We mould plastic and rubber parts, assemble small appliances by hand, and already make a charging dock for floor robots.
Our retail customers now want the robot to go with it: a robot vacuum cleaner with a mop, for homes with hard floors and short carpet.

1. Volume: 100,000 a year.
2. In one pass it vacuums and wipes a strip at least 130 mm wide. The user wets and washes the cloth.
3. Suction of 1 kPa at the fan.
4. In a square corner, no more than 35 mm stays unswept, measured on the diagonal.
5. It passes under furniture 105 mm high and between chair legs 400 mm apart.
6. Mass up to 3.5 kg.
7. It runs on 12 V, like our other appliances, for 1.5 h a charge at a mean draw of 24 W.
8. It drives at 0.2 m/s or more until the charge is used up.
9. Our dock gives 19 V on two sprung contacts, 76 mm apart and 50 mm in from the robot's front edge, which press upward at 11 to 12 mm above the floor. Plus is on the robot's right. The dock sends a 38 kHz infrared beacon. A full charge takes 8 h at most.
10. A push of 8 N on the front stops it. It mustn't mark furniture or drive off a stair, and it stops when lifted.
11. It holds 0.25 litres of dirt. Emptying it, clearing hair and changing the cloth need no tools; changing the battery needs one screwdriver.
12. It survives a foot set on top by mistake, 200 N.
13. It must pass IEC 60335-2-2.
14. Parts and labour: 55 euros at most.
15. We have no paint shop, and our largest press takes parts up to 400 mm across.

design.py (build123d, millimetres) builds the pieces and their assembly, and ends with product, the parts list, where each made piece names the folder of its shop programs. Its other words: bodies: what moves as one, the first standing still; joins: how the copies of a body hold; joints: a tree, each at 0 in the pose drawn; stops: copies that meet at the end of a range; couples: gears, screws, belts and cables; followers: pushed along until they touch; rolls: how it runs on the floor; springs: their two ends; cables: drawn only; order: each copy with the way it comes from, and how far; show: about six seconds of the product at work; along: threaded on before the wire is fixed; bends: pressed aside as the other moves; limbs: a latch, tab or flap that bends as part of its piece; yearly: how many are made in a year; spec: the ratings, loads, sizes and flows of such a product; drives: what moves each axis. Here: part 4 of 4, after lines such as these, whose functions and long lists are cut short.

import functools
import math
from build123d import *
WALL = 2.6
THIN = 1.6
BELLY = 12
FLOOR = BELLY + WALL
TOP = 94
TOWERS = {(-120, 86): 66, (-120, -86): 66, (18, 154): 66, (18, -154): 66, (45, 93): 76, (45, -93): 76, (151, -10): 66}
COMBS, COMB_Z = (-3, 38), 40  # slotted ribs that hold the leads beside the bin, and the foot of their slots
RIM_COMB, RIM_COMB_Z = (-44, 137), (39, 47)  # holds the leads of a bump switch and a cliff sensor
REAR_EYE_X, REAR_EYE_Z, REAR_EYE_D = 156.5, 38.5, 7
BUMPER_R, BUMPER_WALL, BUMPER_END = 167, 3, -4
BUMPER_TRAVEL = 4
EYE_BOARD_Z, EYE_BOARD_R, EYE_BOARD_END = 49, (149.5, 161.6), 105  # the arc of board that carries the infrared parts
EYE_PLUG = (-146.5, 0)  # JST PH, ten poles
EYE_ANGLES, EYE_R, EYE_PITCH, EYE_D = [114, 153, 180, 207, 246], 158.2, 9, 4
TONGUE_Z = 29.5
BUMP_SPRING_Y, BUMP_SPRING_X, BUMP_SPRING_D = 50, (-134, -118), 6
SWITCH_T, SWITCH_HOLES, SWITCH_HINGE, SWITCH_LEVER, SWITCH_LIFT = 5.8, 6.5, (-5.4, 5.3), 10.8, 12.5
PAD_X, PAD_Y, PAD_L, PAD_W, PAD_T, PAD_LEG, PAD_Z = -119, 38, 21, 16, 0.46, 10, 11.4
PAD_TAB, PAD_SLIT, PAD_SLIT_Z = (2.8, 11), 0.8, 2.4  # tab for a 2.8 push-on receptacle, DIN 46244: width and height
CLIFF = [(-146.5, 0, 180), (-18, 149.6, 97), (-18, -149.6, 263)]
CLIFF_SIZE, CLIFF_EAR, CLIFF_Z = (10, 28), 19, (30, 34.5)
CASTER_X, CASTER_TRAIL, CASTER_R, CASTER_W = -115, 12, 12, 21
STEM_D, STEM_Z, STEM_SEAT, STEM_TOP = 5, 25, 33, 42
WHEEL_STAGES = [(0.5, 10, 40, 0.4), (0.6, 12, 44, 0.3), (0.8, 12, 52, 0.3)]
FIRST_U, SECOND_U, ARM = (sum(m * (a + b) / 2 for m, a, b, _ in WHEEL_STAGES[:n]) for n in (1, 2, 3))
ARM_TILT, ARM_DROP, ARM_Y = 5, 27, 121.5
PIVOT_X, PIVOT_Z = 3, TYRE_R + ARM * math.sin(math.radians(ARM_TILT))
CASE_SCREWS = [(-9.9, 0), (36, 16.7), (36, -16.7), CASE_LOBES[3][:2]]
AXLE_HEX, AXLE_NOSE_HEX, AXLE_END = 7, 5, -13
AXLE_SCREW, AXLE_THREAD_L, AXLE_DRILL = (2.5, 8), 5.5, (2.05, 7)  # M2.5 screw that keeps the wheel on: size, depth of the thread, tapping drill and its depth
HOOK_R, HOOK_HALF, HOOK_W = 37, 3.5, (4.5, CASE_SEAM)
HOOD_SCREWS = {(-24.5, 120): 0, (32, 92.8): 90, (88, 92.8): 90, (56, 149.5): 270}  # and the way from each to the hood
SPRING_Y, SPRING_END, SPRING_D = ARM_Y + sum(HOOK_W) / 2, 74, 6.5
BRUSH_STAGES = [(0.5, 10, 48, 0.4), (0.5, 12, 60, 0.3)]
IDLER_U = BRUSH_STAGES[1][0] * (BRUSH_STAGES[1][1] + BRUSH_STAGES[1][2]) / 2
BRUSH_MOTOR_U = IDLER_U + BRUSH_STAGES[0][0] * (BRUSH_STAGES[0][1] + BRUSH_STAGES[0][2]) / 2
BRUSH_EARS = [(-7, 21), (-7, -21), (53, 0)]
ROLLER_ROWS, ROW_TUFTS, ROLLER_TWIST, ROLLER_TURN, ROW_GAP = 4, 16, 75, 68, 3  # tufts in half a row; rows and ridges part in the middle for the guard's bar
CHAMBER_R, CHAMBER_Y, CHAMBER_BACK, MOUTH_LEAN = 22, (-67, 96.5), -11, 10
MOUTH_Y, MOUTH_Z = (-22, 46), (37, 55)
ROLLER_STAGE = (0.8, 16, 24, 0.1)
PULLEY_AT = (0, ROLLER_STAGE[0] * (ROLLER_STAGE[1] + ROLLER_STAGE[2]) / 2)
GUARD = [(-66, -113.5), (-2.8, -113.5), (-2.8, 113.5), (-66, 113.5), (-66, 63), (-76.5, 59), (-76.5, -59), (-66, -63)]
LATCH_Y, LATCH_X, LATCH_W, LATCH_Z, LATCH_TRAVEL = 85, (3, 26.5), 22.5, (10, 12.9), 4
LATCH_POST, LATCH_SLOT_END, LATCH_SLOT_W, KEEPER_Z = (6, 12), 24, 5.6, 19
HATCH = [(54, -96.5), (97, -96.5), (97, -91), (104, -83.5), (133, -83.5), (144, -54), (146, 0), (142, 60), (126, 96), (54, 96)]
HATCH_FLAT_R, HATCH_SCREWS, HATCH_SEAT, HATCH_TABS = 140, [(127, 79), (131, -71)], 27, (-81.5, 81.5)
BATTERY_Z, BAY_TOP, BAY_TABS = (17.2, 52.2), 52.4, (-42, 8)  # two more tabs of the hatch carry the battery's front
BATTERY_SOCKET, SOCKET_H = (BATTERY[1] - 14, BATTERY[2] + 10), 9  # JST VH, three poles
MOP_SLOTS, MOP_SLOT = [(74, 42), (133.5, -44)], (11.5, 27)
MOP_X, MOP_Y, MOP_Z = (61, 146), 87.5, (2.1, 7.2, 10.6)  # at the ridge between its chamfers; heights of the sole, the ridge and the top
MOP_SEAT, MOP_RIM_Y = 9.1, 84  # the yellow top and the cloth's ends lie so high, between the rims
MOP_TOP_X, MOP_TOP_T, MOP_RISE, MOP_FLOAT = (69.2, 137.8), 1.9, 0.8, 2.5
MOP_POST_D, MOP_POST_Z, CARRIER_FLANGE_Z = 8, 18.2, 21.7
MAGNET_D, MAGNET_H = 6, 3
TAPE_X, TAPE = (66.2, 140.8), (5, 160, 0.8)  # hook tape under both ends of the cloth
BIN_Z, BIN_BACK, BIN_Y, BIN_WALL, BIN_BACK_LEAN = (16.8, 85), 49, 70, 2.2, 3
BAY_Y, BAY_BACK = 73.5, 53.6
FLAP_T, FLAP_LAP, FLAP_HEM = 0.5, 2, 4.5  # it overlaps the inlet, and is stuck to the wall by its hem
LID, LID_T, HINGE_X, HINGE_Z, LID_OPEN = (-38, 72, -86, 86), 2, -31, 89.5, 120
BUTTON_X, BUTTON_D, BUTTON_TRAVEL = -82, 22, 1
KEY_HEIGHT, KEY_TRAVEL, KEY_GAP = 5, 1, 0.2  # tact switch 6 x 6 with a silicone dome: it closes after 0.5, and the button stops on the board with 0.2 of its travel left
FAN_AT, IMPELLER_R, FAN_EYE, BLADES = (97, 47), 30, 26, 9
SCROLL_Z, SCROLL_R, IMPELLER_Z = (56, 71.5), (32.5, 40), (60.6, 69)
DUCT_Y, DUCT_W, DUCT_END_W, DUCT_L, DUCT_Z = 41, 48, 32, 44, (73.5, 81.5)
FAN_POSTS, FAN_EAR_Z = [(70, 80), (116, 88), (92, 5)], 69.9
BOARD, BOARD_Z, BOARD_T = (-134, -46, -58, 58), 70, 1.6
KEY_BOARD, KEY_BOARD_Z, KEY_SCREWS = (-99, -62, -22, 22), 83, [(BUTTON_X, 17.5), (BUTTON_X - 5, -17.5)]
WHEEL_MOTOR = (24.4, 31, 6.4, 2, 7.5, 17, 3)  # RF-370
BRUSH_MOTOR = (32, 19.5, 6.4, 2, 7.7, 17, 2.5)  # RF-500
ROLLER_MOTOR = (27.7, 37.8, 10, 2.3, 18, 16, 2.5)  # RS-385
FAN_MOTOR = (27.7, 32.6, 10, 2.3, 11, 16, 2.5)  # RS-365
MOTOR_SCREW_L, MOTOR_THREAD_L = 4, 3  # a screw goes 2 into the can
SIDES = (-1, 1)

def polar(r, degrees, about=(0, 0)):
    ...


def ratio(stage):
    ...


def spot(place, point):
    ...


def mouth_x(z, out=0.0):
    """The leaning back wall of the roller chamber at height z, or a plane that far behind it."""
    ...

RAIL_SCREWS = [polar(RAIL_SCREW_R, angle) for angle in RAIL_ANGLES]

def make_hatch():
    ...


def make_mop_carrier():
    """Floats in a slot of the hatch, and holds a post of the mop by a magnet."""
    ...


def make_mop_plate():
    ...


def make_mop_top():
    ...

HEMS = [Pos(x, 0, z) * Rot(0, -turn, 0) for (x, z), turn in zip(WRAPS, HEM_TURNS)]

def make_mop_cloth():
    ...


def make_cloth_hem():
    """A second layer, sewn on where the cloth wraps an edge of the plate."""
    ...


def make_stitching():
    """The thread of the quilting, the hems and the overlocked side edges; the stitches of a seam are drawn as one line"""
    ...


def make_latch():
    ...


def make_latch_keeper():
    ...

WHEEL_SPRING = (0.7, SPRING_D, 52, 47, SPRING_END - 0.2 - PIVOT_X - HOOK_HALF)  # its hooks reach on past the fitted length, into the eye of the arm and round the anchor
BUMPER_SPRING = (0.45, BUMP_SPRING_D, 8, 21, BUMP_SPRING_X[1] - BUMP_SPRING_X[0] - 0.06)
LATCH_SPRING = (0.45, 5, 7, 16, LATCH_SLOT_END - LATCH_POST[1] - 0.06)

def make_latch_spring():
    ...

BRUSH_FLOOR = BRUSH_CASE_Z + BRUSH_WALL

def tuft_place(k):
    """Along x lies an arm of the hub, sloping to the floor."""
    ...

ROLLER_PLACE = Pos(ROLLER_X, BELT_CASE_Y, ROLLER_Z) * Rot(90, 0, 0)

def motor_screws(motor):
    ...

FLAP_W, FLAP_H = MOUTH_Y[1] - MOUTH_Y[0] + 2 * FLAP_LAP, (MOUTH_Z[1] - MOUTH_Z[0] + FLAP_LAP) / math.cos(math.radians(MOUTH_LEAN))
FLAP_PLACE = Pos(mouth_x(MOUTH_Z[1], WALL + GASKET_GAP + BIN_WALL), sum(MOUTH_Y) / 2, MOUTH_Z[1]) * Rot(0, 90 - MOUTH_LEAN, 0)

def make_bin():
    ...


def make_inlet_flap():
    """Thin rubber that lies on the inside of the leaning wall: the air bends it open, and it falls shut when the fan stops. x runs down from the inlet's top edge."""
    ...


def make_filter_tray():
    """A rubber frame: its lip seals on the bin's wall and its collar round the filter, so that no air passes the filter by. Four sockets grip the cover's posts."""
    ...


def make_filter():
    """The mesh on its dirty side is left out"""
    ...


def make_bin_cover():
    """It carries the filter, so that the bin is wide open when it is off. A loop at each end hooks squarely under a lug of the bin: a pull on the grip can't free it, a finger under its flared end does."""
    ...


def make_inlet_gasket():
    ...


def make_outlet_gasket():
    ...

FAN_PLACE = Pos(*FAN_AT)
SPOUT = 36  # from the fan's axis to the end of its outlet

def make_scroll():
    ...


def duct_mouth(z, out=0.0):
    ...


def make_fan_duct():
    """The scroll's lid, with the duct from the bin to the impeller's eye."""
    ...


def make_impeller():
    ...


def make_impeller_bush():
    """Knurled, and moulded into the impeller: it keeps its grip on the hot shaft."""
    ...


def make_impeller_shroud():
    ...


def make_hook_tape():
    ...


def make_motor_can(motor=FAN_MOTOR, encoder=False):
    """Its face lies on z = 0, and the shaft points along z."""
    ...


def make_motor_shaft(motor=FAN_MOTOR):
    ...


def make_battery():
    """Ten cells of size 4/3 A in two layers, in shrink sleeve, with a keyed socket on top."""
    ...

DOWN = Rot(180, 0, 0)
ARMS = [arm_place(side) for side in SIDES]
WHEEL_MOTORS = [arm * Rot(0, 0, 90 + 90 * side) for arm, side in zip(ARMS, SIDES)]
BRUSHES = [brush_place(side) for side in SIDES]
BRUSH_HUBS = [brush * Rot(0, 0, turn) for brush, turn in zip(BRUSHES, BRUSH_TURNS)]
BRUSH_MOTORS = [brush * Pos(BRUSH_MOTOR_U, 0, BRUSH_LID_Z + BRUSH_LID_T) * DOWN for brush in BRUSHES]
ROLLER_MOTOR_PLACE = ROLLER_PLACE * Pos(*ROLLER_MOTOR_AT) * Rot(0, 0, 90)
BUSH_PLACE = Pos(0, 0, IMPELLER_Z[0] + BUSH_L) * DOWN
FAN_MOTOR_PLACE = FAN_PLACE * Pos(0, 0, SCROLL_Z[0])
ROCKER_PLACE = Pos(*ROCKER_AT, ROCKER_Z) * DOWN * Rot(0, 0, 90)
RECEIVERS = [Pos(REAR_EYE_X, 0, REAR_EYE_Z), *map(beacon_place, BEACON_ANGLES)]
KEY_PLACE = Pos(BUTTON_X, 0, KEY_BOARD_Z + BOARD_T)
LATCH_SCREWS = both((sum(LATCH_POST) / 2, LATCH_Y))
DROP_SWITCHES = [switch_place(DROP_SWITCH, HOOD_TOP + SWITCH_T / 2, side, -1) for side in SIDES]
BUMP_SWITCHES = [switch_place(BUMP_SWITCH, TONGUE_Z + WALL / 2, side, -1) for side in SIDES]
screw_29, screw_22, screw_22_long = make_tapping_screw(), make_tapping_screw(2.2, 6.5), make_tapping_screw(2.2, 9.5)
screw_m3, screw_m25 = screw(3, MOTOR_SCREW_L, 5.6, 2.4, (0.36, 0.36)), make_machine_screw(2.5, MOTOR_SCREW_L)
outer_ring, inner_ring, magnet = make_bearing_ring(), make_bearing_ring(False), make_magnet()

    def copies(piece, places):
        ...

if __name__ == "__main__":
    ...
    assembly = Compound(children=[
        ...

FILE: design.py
        *copies(make_latch(), [Pos(0, side * LATCH_Y) for side in SIDES]),  # Latch
        *copies(make_latch_keeper(), [Pos(0, side * LATCH_Y) for side in SIDES]),  # Latch keeper
        *copies(screw_22, [Pos(*at, KEEPER_Z + THIN) for at in LATCH_SCREWS]),  # Latch screw
        *copies(make_latch_spring(), [Pos(LATCH_POST[1] + 0.06, side * LATCH_Y, (LATCH_Z[1] + KEEPER_Z) / 2) * Rot(0, 90, 0) for side in SIDES]),  # Latch spring

        Pos(mouth_x(sum(MOUTH_Z) / 2, WALL), sum(MOUTH_Y) / 2, sum(MOUTH_Z) / 2) * Rot(0, 90 - MOUTH_LEAN, 0) * make_inlet_gasket(),  # Inlet gasket-1
        make_bin(),  # Dust bin-1
        FLAP_PLACE * make_inlet_flap(),  # Inlet flap-1
        make_filter_tray(),  # Filter tray-1
        make_filter(),  # Filter-1
        make_bin_cover(),  # Bin cover-1
        FAN_PLACE * Pos(duct_mouth(sum(DUCT_Z) / 2), DUCT_Y - FAN_AT[1], sum(DUCT_Z) / 2) * Rot(0, BIN_BACK_LEAN - 90, 0) * make_outlet_gasket(),  # Outlet gasket-1
        FAN_PLACE * make_scroll(),  # Fan scroll-1
        FAN_PLACE * make_fan_duct(),  # Fan duct-1
        FAN_PLACE * make_impeller(),  # Impeller-1
        FAN_PLACE * BUSH_PLACE * make_impeller_bush(),  # Impeller bush-1
        FAN_PLACE * make_impeller_shroud(),  # Impeller shroud-1
        FAN_MOTOR_PLACE * make_motor_can(FAN_MOTOR),  # Fan motor-1
        FAN_MOTOR_PLACE * make_motor_shaft(FAN_MOTOR),  # Fan motor shaft-1
        *copies(screw_m25, [FAN_MOTOR_PLACE * Pos(*at, 2) for at in motor_screws(FAN_MOTOR)]),  # Fan motor screw
        *copies(screw_29, [Pos(*at, DUCT_Z[0]) for at in FAN_POSTS]),  # Fan screw

        make_battery(),  # Battery-1
        make_hatch(),  # Battery hatch-1
        *copies(screw_29, [Pos(*at, HATCH_SEAT - 2) * DOWN for at in HATCH_SCREWS]),  # Hatch screw
        *copies(make_mop_carrier(), [Pos(*at) for at in MOP_SLOTS]),  # Mop carrier
        *copies(magnet, [Pos(*at, z) for z in (MOP_POST_Z, MOP_POST_Z - MAGNET_H) for at in MOP_SLOTS]),  # Magnet
        make_mop_plate(),  # Mop plate-1
        make_mop_top(),  # Mop top-1
        *copies(make_hook_tape(), [Pos(x, 0, MOP_SEAT - TAPE[2]) for x in TAPE_X]),  # Hook tape
        make_mop_cloth(),  # Mop cloth-1
        *copies(make_cloth_hem(), HEMS),  # Cloth hem
        make_stitching(),  # Stitching-1
    ])


# ---------------------------------------------------------------- wiring

# Sockets on the main board: the middle of the pins, turn, poles, JST series
PLUGS = {"left wheel": (-51, -30, 90, 6, "PH"), "left brush": (-81, -53, 0, 2, "PH"), "left bump": (-90, -53, 0, 2, "PH"), "left cliff": (-99, -53, 0, 3, "PH"),
         "right wheel": (-58, 53, 0, 6, "PH"), "right brush": (-74, 53, 180, 2, "PH"), "right bump": (-83, 53, 180, 2, "PH"), "right cliff": (-92, 53, 180, 3, "PH"),
         "roller": (-52, -13, 90, 2, "XH"), "button": (-51, 3, 90, 4, "PH"), "fan": (-52, 20, 90, 2, "XH"), "dock": (-51, 34, 90, 3, "PH"),
         "eyes": (-127.7, 0, 270, 10, "PH side"), "front cliff": (-126, -22, 270, 3, "PH"), "pads": (-126, 24, 270, 2, "PH"),
         "battery": (-54.5, -44.6, 0, 3, "VH side"), "switch": (-66, -44.6, 0, 2, "VH side")}
WHEEL_PINS = ["M1", "M2", "GND", "+3V3", "HALL_IN", "DROP_IN"]  # from pin 1, alike on both wheel sockets; encoder and drop switch share the ground contact
# Where the leads leave a plug that is pushed home: how far in front of the pins, and how high over the board
PLUG_ENDS = {"PH": (0, 8), "XH": (0, 9.8), "PH side": (9.6, 2.5), "VH side": (20, 5)}
KEY_PLUG = (KEY_BOARD[1] - 3.4, 0)  # JST SH, entered from the side


def cable(d, colour, points, last=None):
    """A lead through points, each (x, y, z) on the frame or (body, (x, y, z))."""
    points = [p if isinstance(p[0], str) else ("frame", p) for p in points]
    spots = [Vector(p) for _, p in points]
    runs = [(b - a).normalized() for a, b in zip(spots, spots[1:])]
    ways = [runs[0], *((a + b).normalized() for a, b in zip(runs, runs[1:])), Vector(last) if last else runs[-1]]
    return {"d": d, "finish": colour + " plastic", "through": [[body, [round(v, 2) for v in p], [round(v, 3) for v in way]] for (body, p), way in zip(points, ways)]}


def plug(name, pole=0.0):
    """From a socket to the end of its plug."""
    x, y, turn, _, series = PLUGS[name]
    (ahead, high), pin, top = PLUG_ENDS[series], polar(pole, turn, (x, y)), BOARD_Z + BOARD_T
    return [(*pin, top + (high if ahead else 0)), (*polar(ahead, turn - 90, pin), top + high)]


def combed(side, level):
    """Through the combs beside the bin, as the first, second or later lead in their slots."""
    y, z = side * (BAY_Y + 5), COMB_Z + 2 + 3.8 * level
    return [(-24, y, z + 18), (-16, y, z + 6), *((x, y, z) for x in (COMBS[0] - 4, *COMBS, COMBS[1] + 6))]


def twin(d, name, route, ends, last, apart=(0, 0, 1), pitch=2, pins=(-0.5, 0.5)):
    """A red and a black lead side by side, from two pins of a socket, counted from its middle, to two terminals."""
    return [cable(d, colour, [*plug(name, pin * pitch), *(tuple(Vector(p) + Vector(apart) * (k * d * 0.55)) for p in route), tuple(Vector(end) - Vector(last) * 6), end], last)
            for k, colour, pin, end in zip(SIDES, ("red", "black"), pins, ends)]


def terminals(place, motor):
    return [spot(place, (k * motor[0] / 3, 0, -motor[1] - 3.5)) for k in SIDES]


def harness():
    leads, top, (comb_x, comb_y) = [], CLIFF_Z[1] + THIN, RIM_COMB
    drop_pins = [WHEEL_PINS.index(pin) - (len(WHEEL_PINS) - 1) / 2 for pin in ("DROP_IN", "GND")]
    for n, (s, name) in enumerate(zip(SIDES, ("left", "right"))):
        socket = spot(WHEEL_MOTORS[n], (0, 10.6, -WHEEL_MOTOR[1] - 4.5))
        wheel, brush, bump, cliff = (PLUGS[f"{name} {part}"] for part in ("wheel", "brush", "bump", "cliff"))
        rim = [(x, s * comb_y) for x in (comb_x - 8, comb_x, comb_x + 4)]
        tab = (PAD_X - (PAD_L - PAD_T) / 2, s * PAD_Y)
        leads += [cable(2.6, "yellow", [*plug(f"{name} wheel"), (wheel[0] + 1, wheel[1] + s * 9, 88), (-48, s * 72, 82), (-38, s * 83, 73), (-24, s * 88, 71), (-8, s * 87, 69), (f"{name} arm", (socket[0], socket[1], socket[2] + 6)), (f"{name} arm", socket)]),
                  *twin(0.9, f"{name} wheel", [(wheel[0] - 2, wheel[1] + s * 7, 85), (-54, s * 94, 78), (-30, s * 124, 72), (0, s * 139, 70), (26, s * 143, 69.5), (40, s * 141, 68.5)], [spot(DROP_SWITCHES[n], (x, -5, SWITCH_T / 2)) for x in (-5.08, 0)], (-1, 0, 0), pins=drop_pins),
                  # The leads of the left brush motor change places in the plug, so that the two brushes turn opposite ways
                  *(cable(1.0, colour, [*plug(f"{name} brush", s * k), (brush[0] - k, s * 58, 84.5), (brush[0] - k, s * 65, 79), (-83 - k, s * 67, 68), (end[0] + 5, end[1], end[2] + 2), end])
                    for k, colour, end in zip(SIDES, ("red", "black"), terminals(BRUSH_MOTORS[n], BRUSH_MOTOR))),
                  *twin(0.9, f"{name} bump", [(bump[0], s * 60, 85), (-80, s * 100, 68), (-73, s * 120, 49), (-64, s * 134, 42), *((*at, RIM_COMB_Z[0] + 1.5) for at in rim), (comb_x + 10, s * 132, 36), (comb_x + 5, s * 127, 32)],
                        [spot(BUMP_SWITCHES[n], (x, -5, SWITCH_T / 2)) for x in (-5.08, 0)], (-1, 0, 0)),
                  cable(1.6, "blue", [*plug(f"{name} cliff"), (cliff[0], s * 60, 86), (-86, s * 102, 71), (-76, s * 119, 53), (-65, s * 134, 45.5), *((*at, RIM_COMB_Z[1] - 2) for at in rim), (-25, s * 147, 45), (CLIFF[1][0] - 2, s * CLIFF[1][1], top + 4), (CLIFF[1][0] - 2, s * CLIFF[1][1], top)]),
                  cable(1.2, ("black", "red")[n], [*plug("pads", -s), (-130, 24 + s, 84), (-134.5, 24 + s, 79.5), (-136.5, 24 + s, 70), (-136, 18 + 13 * s, 56), (tab[0] - 2, s * (PAD_Y - 3), 42), (*tab, PAD_Z + PAD_TAB[1] + 9), (*tab, PAD_Z + PAD_TAB[1])])]
    # The leads of the battery, the bumper and the button board each have a loop, so that they can be unplugged with the part taken off
    (x, y), socket_z, key_z = BATTERY_SOCKET, BATTERY_Z[1] + SOCKET_H, KEY_BOARD_Z + BOARD_T + 1.5
    slack = [(62, -80, 54), (70, -62, 62), (68, -30, 63), (82, -14, 66), (102, -18, 72), (109, -38, 75)]
    eye_x, eye_z = EYE_PLUG[0], EYE_BOARD_Z + BOARD_T
    leads += [cable(1.8, "blue", [*plug("front cliff"), (-131, -21, 85), (-136, -20, 79), (-136.5, -19, 66), (-136.5, -17, 52), (-141, -11, 44.5), (CLIFF[0][0], -6, top)], BELOW),
              *(cable(d, colour, [*plug("eyes", -9 * k), (-145.5, 8 + 6 * k, 74 + 1.5 * k), (-144, 24, 73 + 2 * k), (-141, 37 + 2 * k, 67), (-141, 31, 57 - 2 * k), (-143, 19 + k, 61 - 2 * k),
                                  ("bumper", (eye_x, 8 + 6 * k, eye_z + 16 - 2 * k)), *(("bumper", (eye_x, 9 * k, eye_z + up)) for up in (PLUG_ENDS["PH"][1], 0))], BELOW)
                for k, d, colour in ((1, 0.9, "red"), (0, 2.4, "white"), (-1, 0.9, "black"))),  # supply, the eight signals in one sleeve, and ground
              *twin(1.3, "roller", [(-48, -13, 86), (-43.8, -14, 81), (-43.5, -15, 73), (-44, -18, 64)], terminals(ROLLER_MOTOR_PLACE, ROLLER_MOTOR), LEFT, Y),
              *twin(1.4, "fan", [(-51, 27, 87), (-47, 50, 84), (-43, 66, 75), *combed(1, 0), (66, 88, 37), (84, 80, 28), (95, 68, 22)], [(x, y + 1.2, z + 1.2) for x, y, z in terminals(FAN_MOTOR_PLACE, FAN_MOTOR)], LEFT),
              cable(1.6, "green", [*plug("dock"), (-50, 41, 86), (-45, 62, 80), *combed(1, 1), (70, 88, 50), (100, 93, 51), (128, 60, 42), (140, 14, REAR_EYE_Z), (146, 1, REAR_EYE_Z), spot(RECEIVERS[0], (-5, 0, 0))], X),
              *twin(1.6, "battery", [(-46, -74, 73), *combed(-1, 0), *slack], [(x + 4 * k, y, socket_z) for k in SIDES], BELOW, pitch=7.9),
              cable(1.0, "white", [*plug("battery"), (-46, -73, 75.5), *combed(-1, 1), *((a, b, c + 2.5) for a, b, c in slack), (x, y, socket_z + 6), (x, y, socket_z)]),
              *twin(1.6, "switch", [(-58, -77, 76), (-42, -82, 73), *combed(-1, 2), (70, -85, 58), (98, -92, 66)], [spot(ROCKER_PLACE, (0, 3.5 * k, -22)) for k in SIDES], BELOW, pitch=4),
              *(cable(0.8, colour, [*plug("button", 2 * k), (-50 - k, 12, 87), (-48 - k, 48, 89), (-53, 56 - k, 89), (-58 + k, 48, 89), (-53 + k, 8, 88), (-56, k, key_z), (KEY_PLUG[0] + 5, k, key_z), (KEY_PLUG[0], k, key_z)])
                for k, colour in zip((-1.5, -0.5, 0.5, 1.5), ("black", "white", "green", "red")))]
    return leads


# ---------------------------------------------------------------- product

def made(material, finish, **more):
    return {"material": material, "finish": finish, **more}


def unit(name, material, finish, grams, **more):
    return {"bought": name, "material": material, "finish": finish, "grams": grams, **more}


def motor(piece, name, sizes, grams):
    threads = [{"male": False, "d": sizes[6], "pitch": 0.5 if sizes[6] == 3 else 0.45, "from": [x, y, 0], "to": [x, y, -MOTOR_THREAD_L]} for x, y in motor_screws(sizes)]
    return {piece: unit(name, "steel", "zinc steel", grams, threads=threads), piece + " shaft": unit(name, "steel", "steel", round(0.006 * sizes[3] ** 2 * (sizes[1] + sizes[4] - 4), 1))}


def many(name, *numbers):
    return [f"{name}-{n}" for n in numbers]


def share(name, n, each):
    """The copies of a piece that belong to side n (1 left, 2 right), with so many on each side."""
    return many(name, *range((n - 1) * each + 1, n * each + 1))


def hinge(name, on, place, axis, **more):
    return {"name": name, "type": "hinge", "on": on, "moves": name, "at": list(place.position), "axis": list(axis), **more}


def slide(name, at, axis, limits, **more):
    return {"name": name, "type": "slide", "on": "frame", "moves": name, "at": list(at), "axis": list(axis), "range": list(limits), **more}


def put(copies, way=None, travel=40, **more):
    copies = copies if isinstance(copies, list) else [copies]
    return {"put": copies, **({"from": [round(v, 4) for v in way], "travel": travel} if way else {}), **more}


def outward(place, way=1):
    """The way that a place's x points."""
    return (place * Pos(way, 0, 0)).position - place.position


def group(name, steps, *way, **more):
    return [{"group": name, "steps": steps}, put("@" + name, *way, **more)]


X, Y, Z, BELOW, AHEAD, LEFT = (1, 0, 0), (0, 1, 0), (0, 0, 1), (0, 0, -1), (-1, 0, 0), (0, -1, 0)
BLACK, GREY, YELLOW, NATURAL = "#2b2c2e plastic", "#3a3b3d plastic", "#f4b000 plastic", "#eeeae0 plastic"
MICROSWITCH, ROCKER = "lever microswitch 13 x 6 for two pegs, 1 A 30 V, solder", "round rocker switch, hole 20, on-off, 6 A 250 V"
KEY = "tact switch 6 x 6 x 5 with silicone dome, surface mount, travel 1.0, 50 mA 12 V"
MADE = {
    **{name: made("ABS", BLACK) for name in ("Top shell", "Lid", "Bumper", "Bumper rail", "Left wheel hood", "Right wheel hood", "Roller core", "Drive cap", "Idle cap", "Fan scroll", "Fan duct", "Mop plate", "Mop carrier")},
    **{name: made("PA6-GF30", BLACK) for name in ("Left gear case", "Right gear case", "Gear cover", "Belt case")},
    **{name: made("PA6", BLACK) for name in ("Wheel hub", "Brush case", "Brush case lid", "Belt cover")},
    **{name: made("ABS", GREY) for name in ("Chassis", "Guard", "Battery hatch", "Bin cover")},
    **{name: made("ABS", YELLOW) for name in ("Bumper keeper", "Latch", "Mop top")},
    **{name: made("ABS", NATURAL) for name in ("Impeller", "Impeller shroud")},
    **{name: made("acetal (POM)", NATURAL) for name in ("First gear", "Axle gear", "Brush gear", "Roller gear", "Motor pulley", "Bearing block", "Latch keeper")},
    **{name: made("PA6", NATURAL) for name in ("Second gear", "Brush idler", "Pulley gear")},
    **{name: made("spring steel", "steel") for name in ("Wheel spring", "Bumper spring", "Latch spring", "Button spring")},
    **{name: made("foam", "black foam") for name in ("Inlet gasket", "Outlet gasket")},
    **{name: made("PC", "#08080a plastic") for name in ("Front window", "Rear window")},
    **{name: made("FR4", "green paint") for name in ("Main board", "Button board")}, "Eye board": made("FR4", "black paint"),
    "Caster cone": made("acetal (POM)", BLACK), "Filter tray": made("rubber EPDM", "#3a3b3d rubber"),
    "Inlet flap": made("rubber EPDM", "#242424 rubber"), "Impeller bush": made("brass C360", "brass"),
    "Roller pin": made("cold-heading steel C10C", "zinc steel", folder="caster_stem"),
    "Button": made("PC", "clear"), "Dust bin": made("PC", "clear"), "Caster roller": made("acetal (POM)", YELLOW), "Brush hub": made("TPE", YELLOW),
    "Tyre": made("TPE", "#1d1e20 rubber"), "Buffer strip": made("rubber EPDM", "#242424 rubber"), "Guard lip": made("rubber EPDM", "#f4b000 rubber"),
    "Motor pinion": made("brass C360", "brass"), "Caster stem": made("cold-heading steel C10C", "zinc steel"),
    "Wheel axle": made("cold-heading steel C10C", "steel", threads=[{"male": False, "d": AXLE_SCREW[0], "pitch": 0.45, "from": [0, 0, AXLE_END], "to": [0, 0, AXLE_END + AXLE_THREAD_L]}]),
    "Charging pad": made("brass C260", "nickel", set=True), "Felt washer": made("felt", "white felt"), **{name: made("fabric", "#b4d9ee fabric") for name in ("Mop cloth", "Cloth hem")},
}
BOUGHT = {
    **{name + " screw": {"bought": "TAPPING 2.9x9.5"} for name in ("Shell", "Board", "Bumper", "Keeper", "Hood", "Brush case", "Roller drive", "Fan", "Hatch")},
    **{name + " screw": {"bought": "TAPPING 2.2x6.5"} for name in ("Button board", "Cliff sensor", "Belt cover", "Latch")},
    "Gear cover screw": {"bought": "TAPPING 2.2x9.5"},
    # The screws of the wheels and motors are bought with a locking patch
    "Wheel screw": {"bought": "ISO7045 M{}x{}".format(*AXLE_SCREW), "finish": "blackened steel"},
    "Wheel motor screw": {"bought": f"ISO7045 M3x{MOTOR_SCREW_L}"},
    **{name + " motor screw": {"bought": f"ISO7045 M2.5x{MOTOR_SCREW_L}"} for name in ("Brush", "Roller", "Fan")},
    "Hinge pin": unit("knurled pin 2 x 12, straight knurl at one end", "steel", "steel", 0.3), "Caster axle": unit("knurled pin 3 x 30, straight knurl at one end", "steel", "steel", 1.7),

    "Hook tape": unit("self-adhesive hook tape 5 x 160", "PA6", "white plastic", 0.4, flexible=True), "Lid magnet": {"bought": "MAGNET 6x3"},
    "Idler pin": {"bought": "ISO2338 2x12"}, "Gear pin": {"bought": "ISO2338 2x14"}, "Pulley pin": {"bought": "ISO2338 4x20"},
    "Roller bearing outer ring": {"bought": "BEARING 6801"}, "Roller bearing inner ring": {"bought": "BEARING 6801"},
    "Bearing outer ring": {"bought": "BEARING 686"}, "Bearing inner ring": {"bought": "BEARING 686"}, "Magnet": {"bought": "MAGNET 6x3"},
    **motor("Wheel motor", "brushed DC motor RF-370 with Hall encoder, 12 V 0.35 A, 4600 rpm, knurled shaft", WHEEL_MOTOR, 58),
    **motor("Brush motor", "brushed DC motor RF-500, 12 V 0.12 A, 3900 rpm, knurled shaft", BRUSH_MOTOR, 45),
    **motor("Roller motor", "brushed DC motor RS-385, 12 V 0.7 A, 6000 rpm, knurled shaft", ROLLER_MOTOR, 76),
    **motor("Fan motor", "brushed DC motor RS-365, 12 V 1.0 A, 13000 rpm, knurled shaft", FAN_MOTOR, 56),
    **{name + " switch": unit(MICROSWITCH, "pbt", "black plastic", 0.5) for name in ("Bump", "Drop")},
    **{name + " switch lever": unit(MICROSWITCH, "stainless steel 301", "stainless steel", 0.1) for name in ("Bump", "Drop")},
    "Main switch": unit(ROCKER, "pa6", "black plastic", 4.1), "Main switch rocker": unit(ROCKER, "pc", "black plastic", 1.6),
    "Start key": unit(KEY, "pa6", "black plastic", 0.2), "Start key plunger": unit(KEY, "pa6", "black plastic", 0.05),
    "Cliff sensor": unit("infrared reflective cliff sensor 3.3 V with daylight filter window", "PC", "#08080a plastic", 2.5),
    "Obstacle sensor": unit("infrared reflective proximity sensor 3.3 V", "PC", "#101012 plastic", 1.5),
    "Dock receiver": unit("infrared receiver 38 kHz 3.3 V", "PC", "#101012 plastic", 1),
    "Battery": unit("NiMH battery pack 12 V 3.5 Ah, 10 cells 4/3A, with fuse, thermistor and three-pole socket", "steel", "#2f8f4e plastic", 560),
    "Filter": unit("pleated dust filter 110 x 46 x 9, with pre-filter mesh", "paper", "white", 12),
    "Belt": unit("timing belt round-tooth 2 mm, 6 wide, endless, 110 long, 55 teeth", "rubber", "black rubber", 0.8, flexible=True),
    "Stitching": unit("polyester sewing thread, Tex 40, 20 m", "PET", "#8dbcd8 fabric", 0.8, flexible=True),
    "Tuft": unit("nylon bristle tuft, 0.2 filaments, 75 long", "PA6", "#6d6b66 plastic", 0.5, flexible=True),
    **{name + " bristles": unit(f"nylon brush filament 0.15, cut 28 long, for {ROLLER_ROWS * ROW_TUFTS} stapled tufts", "PA6", "#2fa36a plastic", 4.8, flexible=True) for name in ("Left", "Right")},
}

ROWS = ["Left bristles-1", "Right bristles-1"]
BEACONS = many("Dock receiver", 2, 3)
EYES = share("Obstacle sensor", 1, len(EYE_ANGLES))
BIN = ["Dust bin-1", "Inlet flap-1", "Filter tray-1", "Filter-1", "Bin cover-1"]
bodies = {
    "frame": ["Chassis-1"],
    "bumper": ["Bumper-1", "Bumper rail-1", "Front window-1", "Buffer strip-1", "Eye board-1", *EYES, *BEACONS, *share("Bumper screw", 1, len(RAIL_SCREWS)), *many("Bumper spring", 1, 2)],
    "caster": ["Caster cone-1", "Caster stem-1", "Caster axle-1"], "caster roller": ["Caster roller-1"],
    "roller": ["Roller gear-1", "Roller bearing inner ring-1", "Roller core-1", "Drive cap-1", "Idle cap-1", "Roller pin-1", "Felt washer-1", *ROWS],
    "pulley": ["Pulley gear-1"], "roller rotor": ["Roller motor shaft-1", "Motor pulley-1"],
    "fan": ["Fan motor shaft-1", "Impeller bush-1", "Impeller-1", "Impeller shroud-1"],
    "lid": ["Lid-1", "Lid magnet-1", *many("Hinge pin", 1, 2)], "bin": BIN, "button": ["Button-1"], "start key": ["Start key plunger-1"], "rocker": ["Main switch rocker-1"],
    "mop": ["Mop plate-1", "Mop top-1", "Mop cloth-1", *many("Cloth hem", 1, 2), "Stitching-1", *many("Hook tape", 1, 2), *many("Mop carrier", 1, 2), *many("Magnet", 1, 2, 3, 4)],
}
joints = [
    slide("bumper", (-BUMPER_R, 0, TONGUE_Z), X, (0, BUMPER_TRAVEL)),  # hit from one side it also swings about the far peg, and trips one switch only
    hinge("caster", "frame", Pos(CASTER_X, 0, STEM_SEAT), Z), hinge("caster roller", "caster", Pos(CASTER_X + CASTER_TRAIL, 0, CASTER_R), Y),
    hinge("roller", "frame", ROLLER_PLACE, Y), hinge("pulley", "frame", ROLLER_PLACE * Pos(*PULLEY_AT), Y), hinge("roller rotor", "frame", ROLLER_MOTOR_PLACE, Y),
    hinge("fan", "frame", FAN_MOTOR_PLACE, Z),
    hinge("lid", "frame", Pos(HINGE_X, 0, HINGE_Z), LEFT, range=[0, LID_OPEN], holds_by="hand"),  # two magnets keep it shut, and open it leans back past upright
    slide("bin", (20, 0, BIN_Z[0]), Z, (0, 190), loose=True, after={"lid": 100}),
    slide("button", (BUTTON_X, 0, TOP), BELOW, (0, BUTTON_TRAVEL)), slide("start key", KEY_PLACE.position, BELOW, (0, KEY_TRAVEL)),
    hinge("rocker", "frame", ROCKER_PLACE, outward(ROCKER_PLACE, -1), range=[0, 20], holds_by=["Main switch-1", "Main switch rocker-1"]),
    slide("mop", (sum(MOP_X) / 2, 0, MOP_POST_Z), BELOW, (-MOP_RISE, MOP_FLOAT), lifted=True, holds_by="load"),  # the two carriers float each by itself
]
joins = [
    ["Rear window-1", "Top shell-1", "glue"], ["Dock receiver-1", "Chassis-1", "glue"], ["Main switch-1", "Chassis-1", "snap"], ["Inlet gasket-1", "Chassis-1", "glue"], ["Outlet gasket-1", "Fan duct-1", "glue"],
    *([piece, "Bumper-1", "glue"] for piece in ("Front window-1", "Buffer strip-1")),  # acrylic tape
    *([eye, "Eye board-1", "solder"] for eye in EYES + BEACONS), ["Start key-1", "Button board-1", "solder"],
    ["Caster stem-1", "Caster cone-1", "press"], ["Caster axle-1", "Caster cone-1", "press"],
    ["Drive cap-1", "Roller core-1", "glue"], ["Idle cap-1", "Roller core-1", "glue"], ["Guard lip-1", "Guard-1", "glue"],
    *([row, "Roller core-1", "press"] for row in ROWS), ["Roller pin-1", "Idle cap-1", "press"],
    ["Roller bearing outer ring-1", "Belt case-1", "press"], ["Roller gear-1", "Roller bearing inner ring-1", "press"],
    ["Motor pulley-1", "Roller motor shaft-1", "press"], ["Pulley pin-1", "Belt case-1", "press"],
    ["Impeller bush-1", "Fan motor shaft-1", "press"], ["Impeller-1", "Impeller bush-1", "overmould"], ["Impeller shroud-1", "Impeller-1", "weld"], ["Bin cover-1", "Dust bin-1", "snap"],
    ["Inlet flap-1", "Dust bin-1", "glue"], ["Filter tray-1", "Bin cover-1", "press"], ["Filter-1", "Filter tray-1", "press"], ["Lid magnet-1", "Lid-1", "glue"], ["Lid magnet-2", "Top shell-1", "glue"],
    *([piece, "Mop cloth-1", "sew"] for piece in (*many("Cloth hem", 1, 2), "Stitching-1")),
    ["Mop top-1", "Mop plate-1", "weld"], *([tape, "Mop plate-1", "glue"] for tape in many("Hook tape", 1, 2)),
    *(["Mop cloth-1", tape, "glue"] for tape in many("Hook tape", 1, 2)),  # the hooks catch in the cloth's loops, and it is peeled off for washing
]
couples = [{"follows": "pulley", "drive": "roller", "ratio": -ratio(ROLLER_STAGE), "between": ["Pulley gear-1", "Roller gear-1"]},
           {"follows": "roller rotor", "drive": "pulley", "between": ["Motor pulley-1", "Pulley gear-1"], "belt": "Belt-1"}]
stops = [{"joint": "bumper", "at": at, "between": ["Bumper rail-1", other]} for at, other in ((0, "Bumper keeper-1"), (BUMPER_TRAVEL, "Chassis-1"))]
stops += [{"joint": "button", "at": 0, "between": ["Button-1", "Top shell-1"]}, {"joint": "button", "at": BUTTON_TRAVEL, "between": ["Button-1", "Button board-1"]},
          {"joint": "mop", "at": -MOP_RISE, "between": ["Mop carrier-1", "Chassis-1"]}, {"joint": "mop", "at": MOP_FLOAT, "between": ["Mop carrier-1", "Battery hatch-1"]},
          {"joint": "lid", "at": 0, "between": ["Lid-1", "Top shell-1"]}]
springs = [{"copy": "Button spring-1", "from": ["frame", [BUTTON_X, 0, KEY_BOARD_Z + BOARD_T]], "to": ["button", [BUTTON_X, 0, TOP - 1.2]]}]
drives = [{"joint": "roller", "by": ["Roller motor-1", "Roller motor shaft-1"], "rated": 0.045, "peak": 0.2, "speed": 7200},
          {"joint": "fan", "by": ["Fan motor-1", "Fan motor shaft-1"], "rated": 0.006, "peak": 0.03, "speed": 78000}]
# The tufts of the side brushes pass under the roller and the lip, which bend them aside; so does the caster, when one passes as it swings round
bends = [[tuft, other] for n in (1, 2) for tuft in share("Tuft", n, 3) for other in (ROWS[n - 1], "Guard lip-1")] + [["Tuft-4", "Caster roller-1"]]
limbs = [{"name": "inlet flap", "of": "Inlet flap-1", "box": [[0, -40, -1], [FLAP_H + 1, 40, FLAP_T + 1]], "at": [0, 0, FLAP_T / 2], "axis": list(LEFT), "range": [0, 60]}]
followers = [{"joint": "start key", "between": ["Start key plunger-1", "Button-1"], "toward": -1}]
brush_steps, wheel_steps = [], []

for n, side, name in zip((1, 2), SIDES, ("left", "right")):
    arm, case, hood, outboard, inboard = f"{name} arm", f"{name.title()} gear case-1", f"{name.title()} wheel hood-1", (0, side, 0), (0, -side, 0)
    outer, inner = share("Bearing outer ring", n, 2), share("Bearing inner ring", n, 2)
    bodies |= {
        arm: [case, f"Gear cover-{n}", f"Wheel motor-{n}", *share("Gear cover screw", n, len(CASE_SCREWS)), *share("Wheel motor screw", n, 2), *share("Gear pin", n, 2), *outer],
        f"{name} wheel": [f"Wheel hub-{n}", f"Tyre-{n}", f"Wheel screw-{n}", f"Wheel axle-{n}", f"Axle gear-{n}", *inner],
        f"{name} second gear": [f"Second gear-{n}"], f"{name} first gear": [f"First gear-{n}"], f"{name} wheel rotor": [f"Wheel motor shaft-{n}", f"Motor pinion-{n}"],
        f"{name} brush": [f"Brush gear-{n}", f"Brush hub-{n}", *share("Tuft", n, 3)], f"{name} brush idler": [f"Brush idler-{n}"], f"{name} brush rotor": [f"Brush motor shaft-{n}", f"Motor pinion-{n + 2}"],
        f"{name} latch": [f"Latch-{n}", f"Latch keeper-{n}", f"Latch screw-{n}"],
        f"{name} bump lever": [f"Bump switch lever-{n}"], f"{name} drop lever": [f"Drop switch lever-{n}"],
    }
    joints += [
        hinge(arm, "frame", ARMS[n - 1], Y, range=[0, ARM_DROP], lifted=True, holds_by="load"),
        *(hinge(f"{name} {part}", arm, ARMS[n - 1] * Pos(u, 0), Y) for part, u in (("wheel", ARM), ("second gear", SECOND_U), ("first gear", FIRST_U), ("wheel rotor", 0))),
        *(hinge(f"{name} {part}", "frame", BRUSHES[n - 1] * Pos(u, 0, BRUSH_FLOOR), Z) for part, u in (("brush", 0), ("brush idler", IDLER_U), ("brush rotor", BRUSH_MOTOR_U))),
        slide(f"{name} latch", (LATCH_POST[0], side * LATCH_Y, BELLY), X, (0, LATCH_TRAVEL)),
        *(hinge(f"{name} {kind} lever", "frame", places[n - 1] * Pos(*SWITCH_HINGE, SWITCH_T / 2), (0, 0, side), range=[0, 10.5]) for kind, places in (("bump", BUMP_SWITCHES), ("drop", DROP_SWITCHES))),
    ]
    for train, stages in (([("wheel", f"Axle gear-{n}"), ("second gear", f"Second gear-{n}"), ("first gear", f"First gear-{n}"), ("wheel rotor", f"Motor pinion-{n}")], WHEEL_STAGES),
                          ([("brush", f"Brush gear-{n}"), ("brush idler", f"Brush idler-{n}"), ("brush rotor", f"Motor pinion-{n + 2}")], BRUSH_STAGES)):
        couples += [{"follows": f"{name} {fast[0]}", "drive": f"{name} {slow[0]}", "ratio": -ratio(stage), "between": [fast[1], slow[1]]} for slow, fast, stage in zip(train, train[1:], stages[::-1])]
    followers += [{"joint": f"{name} bump lever", "between": [f"Bump switch lever-{n}", "Bumper rail-1"], "toward": -1}, {"joint": f"{name} drop lever", "between": [f"Drop switch lever-{n}", case], "toward": -1}]
    joins += [
        *([pin, case, "press"] for pin in share("Gear pin", n, 2)), [outer[0], case, "press"], [outer[1], f"Gear cover-{n}", "press"],
        *([piece, f"Wheel axle-{n}", "press"] for piece in (*inner, f"Axle gear-{n}", f"Wheel hub-{n}")), [f"Tyre-{n}", f"Wheel hub-{n}", "overmould"],
        [f"Motor pinion-{n}", f"Wheel motor shaft-{n}", "press"], [f"Motor pinion-{n + 2}", f"Brush motor shaft-{n}", "press"], [f"Idler pin-{n}", f"Brush case-{n}", "press"],
        [f"Brush case lid-{n}", f"Brush case-{n}", "press"], [f"Brush hub-{n}", f"Brush gear-{n}", "snap"], *([tuft, f"Brush hub-{n}", "overmould"] for tuft in share("Tuft", n, 3)),
        [f"Charging pad-{n}", "Chassis-1", "stake"], [f"Hinge pin-{n}", "Lid-1", "press"], [f"Bumper spring-{n}", "Bumper rail-1", "press"],
        [f"Magnet-{n}", f"Mop carrier-{n}", "glue"], [f"Magnet-{n + 2}", "Mop top-1", "glue"], [f"Magnet-{n + 2}", f"Magnet-{n}", "magnet"],
    ]
    stops += [{"joint": arm, "at": at, "between": [case, hood]} for at in (0, ARM_DROP)]
    stops += [{"joint": f"{name} latch", "at": at, "between": [f"Latch-{n}", "Chassis-1"]} for at in (0, LATCH_TRAVEL)]
    springs += [{"copy": f"{spring} spring-{n}", "from": ["frame", [fixed, side * y, z]], "to": [body, [moving, side * y, z]]} for spring, body, fixed, moving, y, z in (
        ("Wheel", arm, PIVOT_X + HOOK_HALF + WHEEL_SPRING[4], PIVOT_X + HOOK_HALF, SPRING_Y, PIVOT_Z + HOOK_R),
        ("Bumper", "bumper", BUMP_SPRING_X[0] + BUMPER_SPRING[4], BUMP_SPRING_X[0], BUMP_SPRING_Y, TONGUE_Z + WALL / 2),
        ("Latch", f"{name} latch", LATCH_SLOT_END, LATCH_SLOT_END - LATCH_SPRING[4], LATCH_Y, (LATCH_Z[1] + KEEPER_Z) / 2))]
    drives += [{"joint": f"{name} wheel", "by": [f"Wheel motor-{n}", f"Wheel motor shaft-{n}"], "rated": 0.22, "peak": 0.9, "speed": 430},
               {"joint": f"{name} brush", "by": [f"Brush motor-{n}", f"Brush motor shaft-{n}"], "rated": 0.035, "peak": 0.16, "speed": 970}]
    brush_steps += [
        *group(f"{name} brush drive", [
            put(f"Brush case-{n}"), put(f"Idler pin-{n}", Z), put(f"Brush gear-{n}", Z), put(f"Brush idler-{n}", Z),
            *group(f"{name} brush motor", [put([f"Brush motor-{n}", f"Brush motor shaft-{n}"]), put(f"Motor pinion-{n + 2}", BELOW), put(f"Brush case lid-{n}", BELOW), put(share("Brush motor screw", n, 2), BELOW)], Z)], Z, 70),
        put(share("Brush case screw", n, len(BRUSH_EARS)), Z)]
    wheel_steps += [
        *group(f"{name} wheel module", [
            put(case), put([outer[0], inner[0]], outboard), put(share("Gear pin", n, 2), outboard),
            *group(f"{name} wheel motor", [put([f"Wheel motor-{n}", f"Wheel motor shaft-{n}"]), put(f"Motor pinion-{n}", outboard)], inboard),
            put(share("Wheel motor screw", n, 2), outboard), put(f"First gear-{n}", outboard),
            *group(f"{name} axle", [put(f"Wheel axle-{n}"), put(f"Axle gear-{n}", outboard)], outboard), put(f"Second gear-{n}", outboard),
            *group(f"{name} gear cover", [put(f"Gear cover-{n}"), put([outer[1], inner[1]], inboard)], outboard), put(share("Gear cover screw", n, len(CASE_SCREWS)), outboard),
            *group(f"{name} wheel", [put(f"Wheel hub-{n}"), put(f"Tyre-{n}", inboard)], inboard), put(f"Wheel screw-{n}", inboard)], Z, 90),  # the tyre is moulded on to its hub
        put(hood, Z, 60), put(share("Hood screw", n, len(HOOD_SCREWS)), Z), put([f"Drop switch-{n}", f"Drop switch lever-{n}"], Z), put(f"Wheel spring-{n}", Z)]

order = [
    put("Chassis-1"), put(many("Charging pad", 1, 2), BELOW), put(["Main switch-1", "Main switch rocker-1"], BELOW, 50),
    put(many("Cliff sensor", 1, 2, 3), Z), put(many("Cliff sensor screw", 1, 2, 3), Z), put("Dock receiver-1", Z), *(put([f"Bump switch-{n}", f"Bump switch lever-{n}"], Z) for n in (1, 2)),
    *group("caster", [put("Caster cone-1"), put("Caster roller-1", BELOW), put("Caster axle-1", Y)], BELOW), put("Caster stem-1", Z),
    *brush_steps,
    *group("roller drive", [
        put("Belt case-1"), put(["Roller bearing outer ring-1", "Roller bearing inner ring-1"], LEFT), put("Pulley pin-1", LEFT), put("Roller gear-1", LEFT),
        *group("roller motor", [put(["Roller motor-1", "Roller motor shaft-1"]), put("Motor pulley-1", LEFT)], Y), put(many("Roller motor screw", 1, 2), LEFT),
        put("Pulley gear-1", LEFT), put("Belt-1", in_place="wound"), put("Belt cover-1", LEFT), put(many("Belt cover screw", 1, 2, 3), LEFT)], Z, 80),  # the endless belt is laid over both pulleys
    put(many("Roller drive screw", 1, 2), Z),
    *group("roller", [put("Roller core-1"), put(ROWS, BELOW, 45),  # the tufts are set one by one
                      put("Drive cap-1", LEFT), put("Idle cap-1", Y), put("Felt washer-1", Y), put("Bearing block-1", Y), put("Roller pin-1", Y)],
           path=[[0, 5.4, 0], [0, 0, -50]]),
    *group("guard", [put("Guard-1"), put("Guard lip-1", BELOW)], turn={"at": [GUARD[5][0], 0, BELLY], "axis": list(Y), "angle": 22}, path=[[4.6, 0, -1.9], [0, 0, -40]]),
    put(many("Latch", 1, 2), BELOW), put(many("Latch spring", 1, 2), Z), put(many("Latch keeper", 1, 2), Z), put(many("Latch screw", 1, 2), Z),
    *wheel_steps,
    *group("fan", [put("Fan scroll-1"), put(["Fan motor-1", "Fan motor shaft-1"], BELOW), put(many("Fan motor screw", 1, 2), Z),
                   *group("impeller", [put("Impeller-1"), put("Impeller bush-1", BELOW), put("Impeller shroud-1", Z)], Z)], Z, 70),  # the impeller is moulded round its bush
    *group("fan duct", [put("Fan duct-1"), put("Outlet gasket-1", AHEAD)], Z), put(many("Fan screw", 1, 2, 3), Z),
    put("Inlet gasket-1", X, 20),
    *group("bin", [put("Dust bin-1"), put("Inlet flap-1", path=[[8, 0, 0], [0, 0, 60]]),
                   *group("bin cover", [put("Filter tray-1"), put("Filter-1", Z), put("Bin cover-1", Z)], Z)], Z, 85),
    put("Main board-1", Z), put(many("Board screw", 1, 2, 3, 4), Z),
    *group("top", [put("Top shell-1"), put("Rear window-1", X), put("Lid magnet-2", Z),
                   *group("lid", [put("Lid-1"), put("Lid magnet-1", BELOW)], Z), put("Hinge pin-1", LEFT, 14), put("Hinge pin-2", Y, 14),
                   put("Button-1", BELOW), put("Button spring-1", BELOW),
                   *group("button board", [put("Button board-1"), put(["Start key-1", "Start key plunger-1"], Z)], BELOW), put(many("Button board screw", 1, 2), BELOW)], Z, 80),
    put(share("Shell screw", 1, len(TOWERS)), BELOW, 70),
    *group("bumper", [put("Bumper-1"), put("Front window-1", AHEAD), put("Buffer strip-1", AHEAD), *group("eye board", [put("Eye board-1"), put(EYES + BEACONS, Z)], BELOW, 50),
                      put("Bumper rail-1", BELOW), put(share("Bumper screw", 1, len(RAIL_SCREWS)), BELOW), put(many("Bumper spring", 1, 2), X, 20)], AHEAD, 170),
    put(many("Bumper keeper", 1, 2), BELOW), put(many("Keeper screw", 1, 2), BELOW),
    put("Battery-1", BELOW, 60), put(many("Mop carrier", 1, 2), BELOW), put(many("Magnet", 1, 2), BELOW),
    put("Battery hatch-1", turn={"at": [HATCH[0][0], 0, FLOOR], "axis": list(Y), "angle": 22}, path=[[4.6, 0, -1.9], [0, 0, -40]]), put(many("Hatch screw", 1, 2), BELOW),
    # Each hub is moulded round its three tufts
    *(step for n in (1, 2) for step in group(f"side brush {n}", [put(f"Brush hub-{n}"), *(put(f"Tuft-{3 * n - 2 + k}", outward(BRUSH_HUBS[n - 1] * tuft_place(k)), 25) for k in range(3))], BELOW)),
    *group("mop", [put("Mop plate-1"), put("Mop top-1", Z), put(many("Magnet", 3, 4), Z), put(many("Hook tape", 1, 2), Z),
                   *group("cloth", [put("Mop cloth-1"), put("Cloth hem-1", AHEAD), put("Cloth hem-2", X), put("Stitching-1", in_place="threaded")], in_place="wound")], BELOW),  # the sewn cloth is wrapped round the plate
]

# The side brushes sweep inward, the roller flicks the dirt back over the lip, and the impeller turns the way its scroll widens
WORK = {"fan": -2160, "roller": -1440, "left brush": -720, "right brush": 720}
product = {
    "name": "Robot vacuum cleaner with mop",
    "yearly": 100000,
    "pieces": {**{name: {"folder": name.lower().replace(" ", "_"), **entry} for name, entry in MADE.items()}, **BOUGHT},
    "bodies": bodies, "joins": joins, "joints": joints, "stops": stops, "couples": couples, "followers": followers, "bends": bends, "limbs": limbs, "springs": springs, "drives": drives,
    "rolls": {"along": list(AHEAD), "wheels": [["left wheel", "Tyre-1"], ["right wheel", "Tyre-2"], ["caster roller", "Caster roller-1"]]},
    # Rails: the battery gives 12 V, 2 A running and 5 A at most, through its own fuse, the main switch and a fuse on the main board.
    # A step-down converter makes 3.3 V, 0.1 A from the battery or from the dock, so a flat robot wakes on the dock; under 9.2 V it cuts the logic and sensors off.
    # While the main switch is on, the dock's 19 V charges the cells with 0.9 A in 5 h: pads, fuse, diode, a switch of its own, and a step-down stage whose current the controller holds.
    # Wheel motors: one H-bridge each (1.8 A stalled, limited to 1.5); motor, Hall encoder and drop switch share the wheel's six-pole plug.
    # Fan (4 A stalled), roller (3 A) and side brushes (0.6 A): one low-side switch each, on two-pole plugs; a shunt tells the controller of a jam, and a resettable fuse backs it up.
    # Cliff sensors, rear dock receiver, bump switches and the button board: inputs of the controller, each on a plug of its own.
    # The bumper's five obstacle sensors and two dock receivers stand on the eye board, which a ten-pole lead joins to the main board.
    # There is no stop button: a cliff, bump or drop signal stops the wheels, and the main switch cuts all drives.
    "cables": harness(),
    "order": order,
    "show": [{"move": {"button": BUTTON_TRAVEL}, "seconds": 0.3},
             {"move": {"button": 0, "roll": 300, **WORK}, "seconds": 2.5, "steady": True},
             {"move": {"bumper": BUMPER_TRAVEL}, "seconds": 0.3},
             {"move": {"bumper": 0, "roll": 100, "caster": 180, **{joint: 1.75 * turn for joint, turn in WORK.items()}}, "seconds": 1.8, "steady": True},
             {"move": {"lid": 100}, "seconds": 1}],
    "spec": {"grams": 3000, "volts": 12, "watts": 24, "run_hours": 1.5,
             "flows": [{"of": "air", "bar": 0.01, "in": [mouth_x(sum(MOUTH_Z) / 2), sum(MOUTH_Y) / 2, sum(MOUTH_Z) / 2],
                        "out": [FAN_AT[0] + IMPELLER_R + 3, FAN_AT[1] - SPOUT + 2, sum(SCROLL_Z) / 2], "open": {"inlet flap": 60}, "bore": 2}]},  # the gap between the filter's pleats
}
